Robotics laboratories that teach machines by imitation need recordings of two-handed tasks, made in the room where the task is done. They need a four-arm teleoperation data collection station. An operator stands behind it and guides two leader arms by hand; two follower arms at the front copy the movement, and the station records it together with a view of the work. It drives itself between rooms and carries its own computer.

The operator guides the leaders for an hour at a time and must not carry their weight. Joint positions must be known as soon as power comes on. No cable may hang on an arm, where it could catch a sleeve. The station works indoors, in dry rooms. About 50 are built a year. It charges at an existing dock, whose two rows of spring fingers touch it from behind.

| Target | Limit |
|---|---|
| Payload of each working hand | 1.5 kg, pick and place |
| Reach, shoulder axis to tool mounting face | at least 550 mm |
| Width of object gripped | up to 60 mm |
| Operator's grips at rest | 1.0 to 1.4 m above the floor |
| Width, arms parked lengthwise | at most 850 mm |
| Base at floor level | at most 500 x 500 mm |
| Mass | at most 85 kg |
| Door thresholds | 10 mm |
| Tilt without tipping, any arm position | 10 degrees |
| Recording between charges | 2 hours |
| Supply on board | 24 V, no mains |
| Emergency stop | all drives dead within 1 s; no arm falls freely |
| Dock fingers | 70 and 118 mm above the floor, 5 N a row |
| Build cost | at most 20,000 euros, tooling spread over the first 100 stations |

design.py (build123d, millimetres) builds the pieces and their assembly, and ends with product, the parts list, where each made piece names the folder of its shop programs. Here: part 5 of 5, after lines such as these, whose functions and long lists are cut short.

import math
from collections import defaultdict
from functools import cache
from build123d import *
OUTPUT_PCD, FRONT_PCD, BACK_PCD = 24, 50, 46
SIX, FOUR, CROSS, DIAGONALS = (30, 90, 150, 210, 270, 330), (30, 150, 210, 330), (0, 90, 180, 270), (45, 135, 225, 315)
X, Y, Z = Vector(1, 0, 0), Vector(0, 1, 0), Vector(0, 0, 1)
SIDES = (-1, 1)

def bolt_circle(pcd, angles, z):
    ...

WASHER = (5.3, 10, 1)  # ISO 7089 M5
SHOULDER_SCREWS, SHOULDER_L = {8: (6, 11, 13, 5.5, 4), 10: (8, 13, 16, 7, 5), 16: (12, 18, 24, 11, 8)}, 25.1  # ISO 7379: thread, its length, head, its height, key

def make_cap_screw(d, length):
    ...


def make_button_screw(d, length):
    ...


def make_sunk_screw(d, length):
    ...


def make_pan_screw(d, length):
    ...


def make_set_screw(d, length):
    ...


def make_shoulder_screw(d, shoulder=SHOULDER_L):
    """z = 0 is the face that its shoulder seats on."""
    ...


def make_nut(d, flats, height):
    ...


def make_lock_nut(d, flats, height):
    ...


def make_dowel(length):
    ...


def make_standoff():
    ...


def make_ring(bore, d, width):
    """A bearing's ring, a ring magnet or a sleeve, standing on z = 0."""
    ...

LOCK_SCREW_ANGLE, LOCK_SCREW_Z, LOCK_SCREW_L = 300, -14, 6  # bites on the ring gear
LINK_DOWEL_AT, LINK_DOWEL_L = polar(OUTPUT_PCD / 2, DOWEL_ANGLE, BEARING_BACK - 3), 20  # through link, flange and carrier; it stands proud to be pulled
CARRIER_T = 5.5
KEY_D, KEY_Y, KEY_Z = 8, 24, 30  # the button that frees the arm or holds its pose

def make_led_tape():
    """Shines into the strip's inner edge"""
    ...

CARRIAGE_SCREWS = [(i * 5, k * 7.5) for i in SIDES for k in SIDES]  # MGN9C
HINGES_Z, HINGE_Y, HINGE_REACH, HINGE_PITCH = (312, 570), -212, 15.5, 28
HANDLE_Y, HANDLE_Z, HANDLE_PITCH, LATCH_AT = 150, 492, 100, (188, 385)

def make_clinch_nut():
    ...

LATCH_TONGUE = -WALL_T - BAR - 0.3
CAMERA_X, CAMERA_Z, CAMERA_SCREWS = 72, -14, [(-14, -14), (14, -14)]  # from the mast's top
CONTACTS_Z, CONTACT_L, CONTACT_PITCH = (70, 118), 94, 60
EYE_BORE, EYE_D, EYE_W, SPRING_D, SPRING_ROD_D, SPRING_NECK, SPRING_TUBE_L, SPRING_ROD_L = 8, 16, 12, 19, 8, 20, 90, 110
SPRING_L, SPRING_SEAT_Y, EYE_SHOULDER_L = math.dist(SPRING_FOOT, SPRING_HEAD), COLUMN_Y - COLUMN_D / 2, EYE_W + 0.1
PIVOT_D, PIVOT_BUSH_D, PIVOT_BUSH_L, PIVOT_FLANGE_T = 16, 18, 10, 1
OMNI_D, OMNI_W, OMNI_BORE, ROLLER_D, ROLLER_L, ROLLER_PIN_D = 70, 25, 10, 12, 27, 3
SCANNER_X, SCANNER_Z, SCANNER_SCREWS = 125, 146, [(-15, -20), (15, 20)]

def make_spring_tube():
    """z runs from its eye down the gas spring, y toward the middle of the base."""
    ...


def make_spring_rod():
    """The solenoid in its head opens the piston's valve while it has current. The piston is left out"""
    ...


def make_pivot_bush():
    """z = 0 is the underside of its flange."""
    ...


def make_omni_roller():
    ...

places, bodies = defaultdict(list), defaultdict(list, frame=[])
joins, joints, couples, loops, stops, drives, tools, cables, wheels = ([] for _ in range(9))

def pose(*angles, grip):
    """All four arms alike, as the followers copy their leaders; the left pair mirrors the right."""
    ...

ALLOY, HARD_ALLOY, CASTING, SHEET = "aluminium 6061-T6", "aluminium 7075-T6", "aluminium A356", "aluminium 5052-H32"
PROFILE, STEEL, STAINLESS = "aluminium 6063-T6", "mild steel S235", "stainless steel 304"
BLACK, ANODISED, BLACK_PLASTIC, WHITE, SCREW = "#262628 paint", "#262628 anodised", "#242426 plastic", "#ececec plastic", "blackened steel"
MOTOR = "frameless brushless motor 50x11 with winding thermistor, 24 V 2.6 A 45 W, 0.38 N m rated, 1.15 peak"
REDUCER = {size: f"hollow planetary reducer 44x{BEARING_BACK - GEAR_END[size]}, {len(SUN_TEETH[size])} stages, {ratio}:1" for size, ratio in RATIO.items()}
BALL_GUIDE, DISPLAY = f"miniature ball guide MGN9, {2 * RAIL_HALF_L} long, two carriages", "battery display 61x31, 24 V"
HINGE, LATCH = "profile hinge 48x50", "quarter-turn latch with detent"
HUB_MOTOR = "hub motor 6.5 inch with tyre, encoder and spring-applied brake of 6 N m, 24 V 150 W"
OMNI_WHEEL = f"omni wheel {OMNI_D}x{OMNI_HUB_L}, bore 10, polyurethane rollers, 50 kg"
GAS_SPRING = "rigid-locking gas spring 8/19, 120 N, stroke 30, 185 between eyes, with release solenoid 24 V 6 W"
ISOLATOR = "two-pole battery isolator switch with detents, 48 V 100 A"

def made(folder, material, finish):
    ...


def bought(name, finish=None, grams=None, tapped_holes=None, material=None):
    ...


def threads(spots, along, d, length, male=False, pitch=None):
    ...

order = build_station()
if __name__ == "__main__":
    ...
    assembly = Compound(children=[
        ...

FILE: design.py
        *[at * make_omni_roller() for at in places["Omni wheel roller"]],  # Omni wheel roller
        *[at * make_pivot_bush() for at in places["Pivot bush"]],  # Pivot bush
        *[at * make_spring_tube() for at in places["Gas spring tube"]],  # Gas spring tube
        *[at * make_spring_rod() for at in places["Gas spring rod"]],  # Gas spring rod
        *[at * make_shoulder_screw(PIVOT_D) for at in places["Pivot screw"]],  # Pivot screw
        *[at * make_shoulder_screw(OMNI_BORE) for at in places["Wheel screw"]],  # Wheel screw
        *[at * make_shoulder_screw(EYE_BORE, EYE_SHOULDER_L) for at in places["Spring screw"]],  # Spring screw
        *[at * make_dowel(8) for at in places["Dowel"]],  # Dowel
        *[at * make_dowel(LINK_DOWEL_L) for at in places["Link dowel"]],  # Link dowel
        *[at * make_dowel(8) for at in places["Stop pin"]],  # Stop pin
        *[at * make_clinch_nut() for at in places["Clinch nut"]],  # Clinch nut
        *[at * make_standoff() for at in places["Standoff"]],  # Standoff
        *[at * make_lock_nut(5, 8, 4.7) for at in places["Lock nut M5"]],  # Lock nut M5
        *[at * make_ring(*WASHER) for at in places["Washer M5"]],  # Washer M5
        *[at * make_nut(4, 7, 3.2) for at in places["Nut M4"]],  # Nut M4
        *[at * make_nut(10, 16, 8.4) for at in places["Nut M10"]],  # Nut M10
        *[at * make_set_screw(3, 8) for at in places["Stop screw"]],  # Stop screw
        *[at * make_set_screw(3, LOCK_SCREW_L) for at in places["Lock screw"]],  # Lock screw
        *[at * make_led_tape() for at in places["LED tape"]],  # LED tape
        *[at * make_pan_screw(2.2, 6.5) for at in places["Tapping screw"]],  # Tapping screw
        *[at * make_pan_screw(2, 3) for at in places["Pan screw M2x3"]],  # Pan screw M2x3
        *[at * make_button_screw(3, 16) for at in places["Button screw M3x16"]],  # Button screw M3x16
        *[at * make_button_screw(4, 6) for at in places["Button screw M4x6"]],  # Button screw M4x6
        *[at * make_button_screw(4, 8) for at in places["Button screw M4x8"]],  # Button screw M4x8
        *[at * make_button_screw(5, 8) for at in places["Button screw M5x8"]],  # Button screw M5x8
        *[at * make_button_screw(5, 14) for at in places["Button screw M5x14"]],  # Button screw M5x14
        *[at * make_button_screw(5, 16) for at in places["Button screw M5x16"]],  # Button screw M5x16
        *[at * make_cap_screw(3, 6) for at in places["Cap screw M3x6"]],  # Cap screw M3x6
        *[at * make_cap_screw(3, 8) for at in places["Cap screw M3x8"]],  # Cap screw M3x8
        *[at * make_cap_screw(3, 12) for at in places["Cap screw M3x12"]],  # Cap screw M3x12
        *[at * make_cap_screw(3, 20) for at in places["Cap screw M3x20"]],  # Cap screw M3x20
        *[at * make_cap_screw(3, 25) for at in places["Cap screw M3x25"]],  # Cap screw M3x25
        *[at * make_cap_screw(4, 25) for at in places["Cap screw M4x25"]],  # Cap screw M4x25
        *[at * make_cap_screw(4, 30) for at in places["Cap screw M4x30"]],  # Cap screw M4x30
        *[at * make_cap_screw(5, 8) for at in places["Cap screw M5x8"]],  # Cap screw M5x8
        *[at * make_cap_screw(5, 10) for at in places["Cap screw M5x10"]],  # Cap screw M5x10
        *[at * make_cap_screw(5, 12) for at in places["Cap screw M5x12"]],  # Cap screw M5x12
        *[at * make_cap_screw(5, 14) for at in places["Cap screw M5x14"]],  # Cap screw M5x14
        *[at * make_cap_screw(5, 25) for at in places["Cap screw M5x25"]],  # Cap screw M5x25
        *[at * make_cap_screw(6, 16) for at in places["Cap screw M6x16"]],  # Cap screw M6x16
        *[at * make_cap_screw(6, 30) for at in places["Cap screw M6x30"]],  # Cap screw M6x30
        *[at * make_cap_screw(6, 40) for at in places["Cap screw M6x40"]],  # Cap screw M6x40
        *[at * make_sunk_screw(2.5, 8) for at in places["Sunk screw M2.5x8"]],  # Sunk screw M2.5x8
        *[at * make_sunk_screw(2.5, 10) for at in places["Sunk screw M2.5x10"]],  # Sunk screw M2.5x10
        *[at * make_sunk_screw(3, 6) for at in places["Sunk screw M3x6"]],  # Sunk screw M3x6
        *[at * make_sunk_screw(3, 8) for at in places["Sunk screw M3x8"]],  # Sunk screw M3x8
        *[at * make_sunk_screw(3, 10) for at in places["Sunk screw M3x10"]],  # Sunk screw M3x10
        *[at * make_sunk_screw(3, 12) for at in places["Sunk screw M3x12"]],  # Sunk screw M3x12
        *[at * make_sunk_screw(3, 16) for at in places["Sunk screw M3x16"]],  # Sunk screw M3x16
        *[at * make_sunk_screw(4, 12) for at in places["Sunk screw M4x12"]],  # Sunk screw M4x12
    ])

    product = {
        "name": "AIRBOT TOK4 four-arm teleoperation station",
        "yearly": 50,
        "pieces": {
            "Long housing": made("long_housing", ALLOY, ANODISED),
            "Long flange": made("long_flange", HARD_ALLOY, "aluminium"),
            "Long ring gear": bought(REDUCER["long"], "steel", 90),
            "Long carrier": bought(REDUCER["long"], "steel", 30, threads(bolt_circle(OUTPUT_PCD, SIX, 0), -Z, 3, CARRIER_T)),
            "Long sun": bought(REDUCER["long"], "steel", 10),
            "Short housing": made("short_housing", ALLOY, ANODISED),
            "Handle housing": made("handle_housing", ALLOY, ANODISED),
            "Short flange": made("short_flange", HARD_ALLOY, "aluminium"),
            "Short ring gear": bought(REDUCER["short"], "steel", 38),
            "Short carrier": bought(REDUCER["short"], "steel", 30, threads(bolt_circle(OUTPUT_PCD, SIX, 0), -Z, 3, CARRIER_T)),
            "Short sun": bought(REDUCER["short"], "steel", 4),
            "Long liner": bought("PTFE sleeving 6x0.3, 50.5 long", WHITE, 0.6, material="PTFE"),
            "Short liner": bought("PTFE sleeving 6x0.3, 36.5 long", WHITE, 0.4, material="PTFE"),
            "Turret bearing inner": bought("crossed roller bearing CRBT605A 60x71x5", "steel", 18),
            "Turret bearing outer": bought("crossed roller bearing CRBT605A 60x71x5", "steel", 20),
            "Turret hub": made("turret_hub", HARD_ALLOY, "aluminium"),
            "Output bearing inner": bought("crossed roller bearing CRBT305A 30x41x5", "steel", 9),
            "Output bearing outer": bought("crossed roller bearing CRBT305A 30x41x5", "steel", 12),
            "Rotor bearing inner": bought("double-row ball bearing 3801-2Z 12x21x7", "steel", 3),
            "Rotor bearing outer": bought("double-row ball bearing 3801-2Z 12x21x7", "steel", 5),
            "Idler bearing inner": bought("thin ball bearing 6702-2Z 15x21x4", "steel", 1.5),
            "Idler bearing outer": bought("thin ball bearing 6702-2Z 15x21x4", "steel", 2),
            "Bearing shield": made("bearing_shield", ALLOY, "aluminium"),
            "Rotor shaft": made("rotor_shaft", HARD_ALLOY, "aluminium"),
            "Rear cover": made("rear_cover", ALLOY, ANODISED),
            "Tool cover": made("tool_cover", ALLOY, ANODISED),
            "Heat pad": made("heat_pad", "silicone", "grey rubber"),
            "Board ring": made("board_ring", STAINLESS, "stainless steel"),
            "Harness clamp": made("harness_clamp", "silicone", "grey rubber"),
            "Bay lid": made("bay_lid", "PA12", BLACK_PLASTIC),
            "Tool bay lid": made("tool_bay_lid", "PA12", BLACK_PLASTIC),
            "Motor stator": bought(MOTOR, "copper", 52),
            "Motor rotor": bought(MOTOR, "steel", 19),
            "Rotor encoder ring": bought("encoder ring magnet 33x29x1.5, ten pole pairs", "steel", 2),
            "Output encoder ring": bought("encoder ring magnet 12x7.6x3, diametral", "steel", 1.5),
            "Driver board": made("driver_board", "FR4", "green plastic"),
            "Pedestal board": made("pedestal_board", "FR4", "green plastic"),
            "Wrist board": made("wrist_board", "FR4", "green plastic"),
            "Power board": made("power_board", "FR4", "green plastic"),
            "Power socket": bought("board socket Pico-Lock 2.0, 4 pins, 5.5 A each", BLACK_PLASTIC, 0.3),
            "CAN socket": bought("board socket Pico-Lock 2.0, 2 pins", BLACK_PLASTIC, 0.2),
            "Pilot bush": made("pilot_bush", HARD_ALLOY, "aluminium"),
            "Idler pin": made("idler_pin", HARD_ALLOY, "aluminium"),
            "Foot plate": made("foot_plate", SHEET, ANODISED),
            "Light strip": made("light_strip", "acrylic", "#6fd6a0 plastic"),
            "Pose button": bought("momentary metal push button switch 8 mm, 24 V 0.5 A", BLACK, 3, threads([(0, 0, 0)], -Z, KEY_D, 8, True, 0.75)),
            "Pose button nut": bought("panel nut for 8 mm buttons", "stainless steel", 0.6, threads([(0, 0, 0)], Z, KEY_D, 2, pitch=0.75)),
            "Pedestal": made("pedestal", CASTING, BLACK),
            "Shoulder": made("shoulder", CASTING, BLACK),
            "Forearm": made("forearm", CASTING, BLACK),
            "Wrist saddle": made("wrist_saddle", CASTING, BLACK),
            "Wrist fork": made("wrist_fork", CASTING, BLACK),
            "Left upper shell": made("left_upper_shell", CASTING, BLACK),
            "Left upper cover": made("left_upper_cover", "PA12", WHITE),
            "Left ring lever": made("left_ring_lever", "PA12", BLACK_PLASTIC),
            "Right upper shell": made("right_upper_shell", CASTING, BLACK),
            "Right upper cover": made("right_upper_cover", "PA12", WHITE),
            "Right ring lever": made("right_ring_lever", "PA12", BLACK_PLASTIC),
            "Forearm cover": made("forearm_cover", "PA12", WHITE),
            "Slot plug": made("slot_plug", "PA12", BLACK_PLASTIC),
            "Tool adapter": made("tool_adapter", ALLOY, ANODISED),
            "Gripper guide": made("gripper_guide", ALLOY, ANODISED),
            "Finger slider": made("finger_slider", ALLOY, ANODISED),
            "Handle plate": made("handle_plate", ALLOY, ANODISED),
            "Grip foot": made("grip_foot", ALLOY, ANODISED),
            "Grip": made("grip", ALLOY, ANODISED),
            "Wrist cap": made("wrist_cap", "PA12", WHITE),
            "Rack guide": made("rack_guide", "acetal (POM)", BLACK_PLASTIC),
            "Wrist tray": made("wrist_tray", "PA12", BLACK_PLASTIC),
            "Finger": made("finger", "PA12", BLACK_PLASTIC),
            "Camera bracket": made("camera_bracket", "PA12", BLACK_PLASTIC),
            "Camera holder": made("camera_holder", "PA12", BLACK_PLASTIC),
            "Finger pad": made("finger_pad", "rubber NBR", "black rubber"),
            "Pinion hub": made("pinion_hub", "steel C45", "blackened steel"),
            "Pinion": made("pinion", "steel C45", "blackened steel"),
            "Rack": made("rack", "steel C45", "blackened steel"),
            "Handle rack": made("handle_rack", "steel C45", "blackened steel"),
            "Rail bridge": made("rail_bridge", STEEL, "blackened steel"),
            "Tool socket": bought("power and CAN socket XT30 (2+2), 15 A", BLACK_PLASTIC, 2),
            "Ball rail": bought(BALL_GUIDE, "steel", 48),
            "Carriage": bought(BALL_GUIDE, "#1f9d55 plastic", 16, threads([(*p, 10) for p in CARRIAGE_SCREWS], -Z, 3, 3)),
            "Top rail left": made("top_rail_left", PROFILE, ANODISED),
            "Top rail right": made("top_rail_right", PROFILE, ANODISED),
            "Post a": made("post_a", PROFILE, ANODISED),
            "Post b": made("post_b", PROFILE, ANODISED),
            "Cross rail": made("cross_rail", PROFILE, ANODISED),
            "Mast rail": made("mast_rail", PROFILE, ANODISED),
            "Side rail": made("side_rail", PROFILE, ANODISED),
            "Bearer": made("bearer", PROFILE, ANODISED),
            "Strut": made("strut", PROFILE, ANODISED),
            "Leader rail": made("leader_rail", PROFILE, ANODISED),
            "Outrigger": made("outrigger", PROFILE, ANODISED),
            "Mast": made("mast", PROFILE, ANODISED),
            "Deck": made("deck", SHEET, ANODISED),
            "Right wall": made("right_wall", SHEET, ANODISED),
            "Left wall": made("left_wall", SHEET, ANODISED),
            "Front wall": made("front_wall", SHEET, ANODISED),
            "Door": made("door", SHEET, ANODISED),
            "Arm plate": made("arm_plate", SHEET, ANODISED),
            "Floor": made("floor", SHEET, ANODISED),
            "Low gusset": made("low_gusset", SHEET, ANODISED),
            "High gusset": made("high_gusset", SHEET, ANODISED),
            "Slot nut": bought("slot nut M5 with spring ball, 25 series", "zinc steel", 4, threads([(0, 0, -0.5)], -Z, 5, 5.8)),
            "End cap": bought("end cap 25x25, 25 series", BLACK_PLASTIC, 1.5, material="PA6"),
            "Corner bracket": bought("die-cast corner bracket 28x28, 25 series", BLACK, 16),
            "Wall grommet": bought("membrane grommet 32 for 2 mm", "black rubber", 3, material="rubber"),
            "Deck grommet": bought("membrane grommet 32 for 4 mm", "black rubber", 3, material="rubber"),
            "Floor grommet": bought("membrane grommet 32 for 3 mm", "black rubber", 3, material="rubber"),
            "Foot grommet": bought("split strain-relief grommet 14 for 4 mm, cables 5, 3 and 2", "black rubber", 1, material="rubber"),
            "Pilot grommet": bought("split strain-relief grommet 13x7, cable 3.6", "black rubber", 0.8, material="rubber"),
            "Cable clip": bought("self-adhesive cable clip, cables 5, 3 and 2", BLACK_PLASTIC, 1, material="ABS"),
            "Button": bought("latching metal push button switch 16 mm, 36 V 3 A", "stainless steel", 14, threads([(0, 0, 0)], -Z, 16, 14, True, 1)),
            "Start button": bought("momentary metal push button switch 16 mm, 36 V 3 A", "stainless steel", 14, threads([(0, 0, 0)], -Z, 16, 14, True, 1)),
            "Stop button": bought("latching stop button switch 16 mm, two break contacts, 36 V 3 A", "#d0493f plastic", 15, threads([(0, 0, 0)], -Z, 16, 14, True, 1)),
            "Button nut": bought("panel nut M16x1", "stainless steel", 3, threads([(0, 0, 0)], Z, 16, 3, pitch=1)),
            "Battery display": bought(DISPLAY, BLACK_PLASTIC, 18),
            "Display glass": bought(DISPLAY, "#5cae6a plastic", 2),
            "Antenna": bought("Wi-Fi paddle antenna with bulkhead socket", BLACK_PLASTIC, 25, threads([(0, 0, 0)], -Z, 6, 9, True)),
            "Antenna nut": bought("ISO4035 M6"),
            "Hinge frame leaf": bought(HINGE, BLACK, 35),
            "Hinge door leaf": bought(HINGE, BLACK, 30, threads([(6, HINGE_REACH, s * HINGE_PITCH / 2) for s in SIDES], -X, 5, 6)),
            "Door handle": bought("bow handle 100, M5", BLACK_PLASTIC, 45, threads([(0, 0, s * HANDLE_PITCH / 2) for s in SIDES], X, 5, 10)),
            "Latch body": bought(LATCH, BLACK, 14, threads([(0, 0, 0)], -Z, 10, 27, True)),
            "Latch knob": bought(LATCH, BLACK, 16, threads([(0, 0, LATCH_TONGUE - 2.5)], Z, 3, 9.5)),
            "Latch tongue": bought("cam 34 for quarter-turn latches", "zinc steel", 8),
            "Camera": bought("USB camera 1080p 30 Hz, 5 V 1 W", BLACK_PLASTIC, 45, threads(CAMERA_SCREWS, Z, 3, 6)),
            "Battery": bought("LiFePO4 battery 24 V 30 Ah 60 A with protection and thermistor", "#27496d plastic", 6500),
            "Charger": bought("DC battery charger 29 V with two diode inputs and two outputs of 5 A", "aluminium", 400),
            "Fuse block": bought("fuse block with two 10 A fuses and one of 2 A", BLACK_PLASTIC, 60),
            "Computer": bought("fanless mini computer with SSD, 19 V 65 W", "aluminium", 1100),
            "Router": bought("Wi-Fi router, 19 V 6 W", BLACK, 300),
            "USB hub": bought("USB hub, 7 ports, 5 V", BLACK, 150),
            "Converter": bought("DC converter 24 V to 19 V 120 W with enable input", "aluminium", 280),
            "Contactor": bought("DC contactor 100 A with mirror contact, coil 24 V 3 W", BLACK_PLASTIC, 220),
            "Main fuse": bought("fuse holder with 40 A fuse", BLACK_PLASTIC, 50),
            "Safety relay": bought("two-channel safety relay 24 V 3 W with monitored start, three instant contacts and three delayed by 0.5 s, 6 A", "yellow plastic", 300),
            "Brake relay": bought("relay with break contact 60 A, drops after 0.1 s, coil 24 V 2 W", BLACK_PLASTIC, 60),
            "Braking resistor": bought("braking resistor 0.1 ohm 100 W in aluminium case", "aluminium", 115),
            "Isolator body": bought(ISOLATOR, BLACK_PLASTIC, 190),
            "Isolator knob": bought(ISOLATOR, "#d0493f plastic", 20),
            "Charging socket": bought("round panel socket 16 mm, two poles, 30 V 10 A", "stainless steel", 10, threads([(0, 0, 0)], -Z, 16, 9, True, 1)),
            "Base battery": bought("lithium battery 24 V 18 Ah in a case, with protection, thermistor and 20 A fuse", "#27496d plastic", 3400),
            "Base controller": bought("navigation controller with inertial sensor, two wheel drivers and brake outputs, 24 V 15 A", "aluminium", 450),
            "Base shell": made("base_shell", "ABS", WHITE),
            "Skirt": made("skirt", "ABS", "#3a3a3c plastic"),
            "Bumper": made("bumper", "ABS", WHITE),
            "Scanner mask": made("scanner_mask", "ABS", BLACK_PLASTIC),
            "Rear hatch": made("rear_hatch", "ABS", WHITE),
            "Bumper switch": bought("pressure-sensitive foam safety mat, 24 V", "black rubber", 40, material="foam"),
            "Charging contact": bought("charging contact bar 94 mm, 30 V 10 A", "#38383a paint", 40, threads([(s * CONTACT_PITCH / 2, 0) for s in SIDES], Z, 4, 7)),
            "Chassis": made("chassis", STEEL, BLACK),
            "Shell stay": made("shell_stay", STEEL, BLACK),
            "Scanner stand": made("scanner_stand", STEEL, BLACK),
            "Column": made("column", STEEL, "zinc steel"),
            "Front column": made("front_column", STEEL, "zinc steel"),
            "Pivot bar": made("pivot_bar", STEEL, "zinc steel"),
            "Rocker": made("rocker", ALLOY, "aluminium"),
            "Wheel block": made("wheel_block", ALLOY, "aluminium"),
            "Axle clamp": made("axle_clamp", ALLOY, "aluminium"),
            "Laser scanner": bought("laser scanner, 5 V 2 W", BLACK_PLASTIC, 110, threads(SCANNER_SCREWS, Z, 3, 7)),
            "Hub motor stator": bought(HUB_MOTOR, "steel", 1800),
            "Hub motor wheel": bought(HUB_MOTOR, "black rubber", 1500),
            "Omni wheel hub": bought(OMNI_WHEEL, "aluminium", 140),
            "Omni wheel roller": bought(OMNI_WHEEL, "dark grey plastic", 4),
            "Pivot bush": bought("flanged plain bearing 16x18x11, PTFE-lined bronze", "brass", 6),
            "Gas spring tube": bought(GAS_SPRING, BLACK, 110),
            "Gas spring rod": bought(GAS_SPRING, "steel", 130),
            "Pivot screw": bought("shoulder screw ISO 7379, 16 by 25", SCREW, 90, threads([(0, 0, 0)], -Z, *SHOULDER_SCREWS[PIVOT_D][:2], True)),
            "Wheel screw": bought("shoulder screw ISO 7379, 10 by 25", SCREW, 30, threads([(0, 0, 0)], -Z, *SHOULDER_SCREWS[OMNI_BORE][:2], True)),
            "Spring screw": bought("shoulder screw ISO 7379, 8 by 12", SCREW, 12, threads([(0, 0, 0)], -Z, *SHOULDER_SCREWS[EYE_BORE][:2], True)),
            "Dowel": bought("ISO2338 3x8"),
            "Link dowel": bought("ISO2338 3x20"),
            "Stop pin": bought("hardened and ground dowel pin ISO 8734 3 m6 x 8", "steel", 0.4),
            "Clinch nut": bought("CLINCH M4"),
            "Standoff": bought("STANDOFF M3x8"),
            "Lock nut M5": bought("ISO7040 M5"),
            "Washer M5": bought("ISO7089 M5"),
            "Nut M4": bought("ISO4032 M4"),
            "Nut M10": bought("ISO4032 M10"),
            "Stop screw": bought("ISO4026 M3x8", SCREW),
            "Lock screw": bought("ISO4026 M3x6", SCREW),
            "LED tape": bought("LED tape 3x50, green, 3.3 V 15 mA", WHITE, 0.3),
            "Tapping screw": bought("TAPPING 2.2x6.5"),
            "Pan screw M2x3": bought("ISO7045 M2x3", "stainless steel"),
            "Button screw M3x16": bought("ISO7380 M3x16", SCREW),
            "Button screw M4x6": bought("ISO7380 M4x6", SCREW),
            "Button screw M4x8": bought("ISO7380 M4x8", SCREW),
            "Button screw M5x8": bought("ISO7380 M5x8", SCREW),
            "Button screw M5x14": bought("ISO7380 M5x14", SCREW),
            "Button screw M5x16": bought("ISO7380 M5x16", SCREW),
            "Cap screw M3x6": bought("ISO4762 M3x6", SCREW),
            "Cap screw M3x8": bought("ISO4762 M3x8", SCREW),
            "Cap screw M3x12": bought("ISO4762 M3x12", SCREW),
            "Cap screw M3x20": bought("ISO4762 M3x20", SCREW),
            "Cap screw M3x25": bought("ISO4762 M3x25", SCREW),
            "Cap screw M4x25": bought("ISO4762 M4x25", SCREW),
            "Cap screw M4x30": bought("ISO4762 M4x30", SCREW),
            "Cap screw M5x8": bought("ISO4762 M5x8", SCREW),
            "Cap screw M5x10": bought("ISO4762 M5x10", SCREW),
            "Cap screw M5x12": bought("ISO4762 M5x12", SCREW),
            "Cap screw M5x14": bought("ISO4762 M5x14", SCREW),
            "Cap screw M5x25": bought("ISO4762 M5x25", SCREW),
            "Cap screw M6x16": bought("ISO4762 M6x16", SCREW),
            "Cap screw M6x30": bought("ISO4762 M6x30", SCREW),
            "Cap screw M6x40": bought("ISO4762 M6x40", SCREW),
            "Sunk screw M2.5x8": bought("ISO10642 M2.5x8", SCREW),
            "Sunk screw M2.5x10": bought("ISO10642 M2.5x10", SCREW),
            "Sunk screw M3x6": bought("ISO10642 M3x6", SCREW),
            "Sunk screw M3x8": bought("ISO10642 M3x8", SCREW),
            "Sunk screw M3x10": bought("ISO10642 M3x10", SCREW),
            "Sunk screw M3x12": bought("ISO10642 M3x12", SCREW),
            "Sunk screw M3x16": bought("ISO10642 M3x16", SCREW),
            "Sunk screw M4x12": bought("ISO10642 M4x12", SCREW),
        },
        "bodies": dict(bodies),
        "joins": joins,  # every screw in metal that has no lock nut also gets medium thread locker
        "joints": joints,  # the arms' ranges are the controller's, which also keeps them off each other, the mast and the deck
        "stops": stops,  # the hard stops of J1 to J6 lie about 3 degrees past those ranges and aren't listed
        "couples": couples,
        "loops": loops,
        # 1.5 kg is a pick-and-place rating: it asks up to 28 N m of J2, 15 of J3 and 4.6 of J4 and J5, over rated and under peak. Without a
        # limit in time a level hand holds 0.7 kg, and J2 the empty arm to three quarters of its reach. Each driver reads its winding's
        # temperature; at 100 C the computer sets the load down and draws the arm in.
        "drives": drives,
        "tools": tools,
        # The chassis stands on its four corner wheels, and parked also on the drive wheels, whose gas springs are then locked. As drawn it
        # tips at 16 degrees, folded at 15. The computer works out the mass centre from the arms' angles and torques; parked or driving, it
        # stops the followers and stiffens the leaders where that would come within 100 mm (10 degrees) of the wheels' outline. Without its
        # leave each pedestal board keeps its arm's hand within 500 mm of J1, which gives 10 degrees at every heading with full load.
        # The base drives, at 0.5 m/s2, only while the mass centre is within 35 mm of the point between the drive wheels.
        "rolls": {"along": [1, 0, 0], "wheels": wheels},
        # Isolator: one pole follows each battery's fuse. With it off nothing draws current, and the wiring beyond it is dead.
        # Arm rail, 24 V: battery, 40 A main fuse, isolator, contactor, power board; there one 10 A fuse and one 5 mm cable (2 x AWG 16) an arm.
        #   Beside it a 3 mm USB cable runs from the hub to each pedestal, and a 2 mm run line from the safety relay. A host at the outside
        #   USB socket switches the hub's off.
        # In each arm: pedestal board (USB to CAN, pose button, LED tape at 3.3 V), then the harness through the driver boards of J1 to J5,
        #   the wrist board, J6 and the tool. It has no jacket, so its cores shift as a joint twists them: two fine-stranded FEP cores of AWG 20
        #   and two contacts for each pole (11 A), and a twisted CAN pair. Each length that a joint twists is clamped and plugged at both ends.
        #   Holding 1.5 kg at full stretch takes 6.5 A from the rail; the pedestal board measures that current and slows the arm at 9 A.
        #   Each driver board feeds its motor (2.6 A rated, 8 A peak in the phases) by three soldered leads, and reads its thermistor and its
        #   two encoder rings. The arms have no holding brakes and no fans.
        # Stop circuit, 24 V, on the 2 A fuse with the display: both poles of the red button go to the safety relay. Its instant contacts have
        #   the base controller brake the wheels, tell the computer, and drop the run lines: each pedestal board then switches both USB hosts
        #   off and brakes its arm. After 0.5 s the delayed contacts open the contactor, which cuts all 28 arm drives, and cut the wheel drivers
        #   and brake coils, so the wheels' brakes hold. The brake relay drops and puts the resistor across the arm rail: the motors then work
        #   as dampers, but without brakes a stretched, loaded arm still sinks too fast. Nothing restarts until the start button is pressed with the contactor's mirror
        #   contact closed. Then the brake relay opens, a resistor on the power board charges the rail, and the board's relay closes the
        #   contactor once the rail is up.
        # Computer rail, 19 V, 6 A: 10 A fuse, converter (switched by the computer button); computer, router and USB hub stay on at a stop.
        # Base rail, 24 V, 15 A: base battery with its 20 A fuse, isolator, base controller (switched by the base button), two hub motors with
        #   encoders and brakes (7 mm cables), the gas springs' solenoids on the brake outputs, scanner, bumper switch.
        # Charging, 29 V, 10 A: the charger has one output for each battery, the cabinet's by a 10 A fuse in the fuse block. It is fed by the
        #   two contacts, which are dead until the base controller finds the dock, or straight from the charging socket, which works with
        #   both batteries flat. There is no mains on board.
        "cables": cables,
        "order": order,
        "show": [{"move": pose(12, -62, 28, 80, -35, -60, grip=0), "seconds": 1.6},
                 {"move": pose(12, -62, 28, 80, -35, -60, grip=0.8), "seconds": 0.6},
                 {"move": pose(-25, -25, 35, 0, 55, 70, grip=0.8), "seconds": 1.5},
                 {"move": pose(-25, -25, 35, 0, 55, 70, grip=0), "seconds": 0.5},
                 {"move": pose(0, 0, 0, 0, 0, 0, grip=0), "seconds": 1.2},
                 {"move": {"roll": 300}, "seconds": 1.2}],
        "spec": {"grams": 70000, "volts": 24},
    }
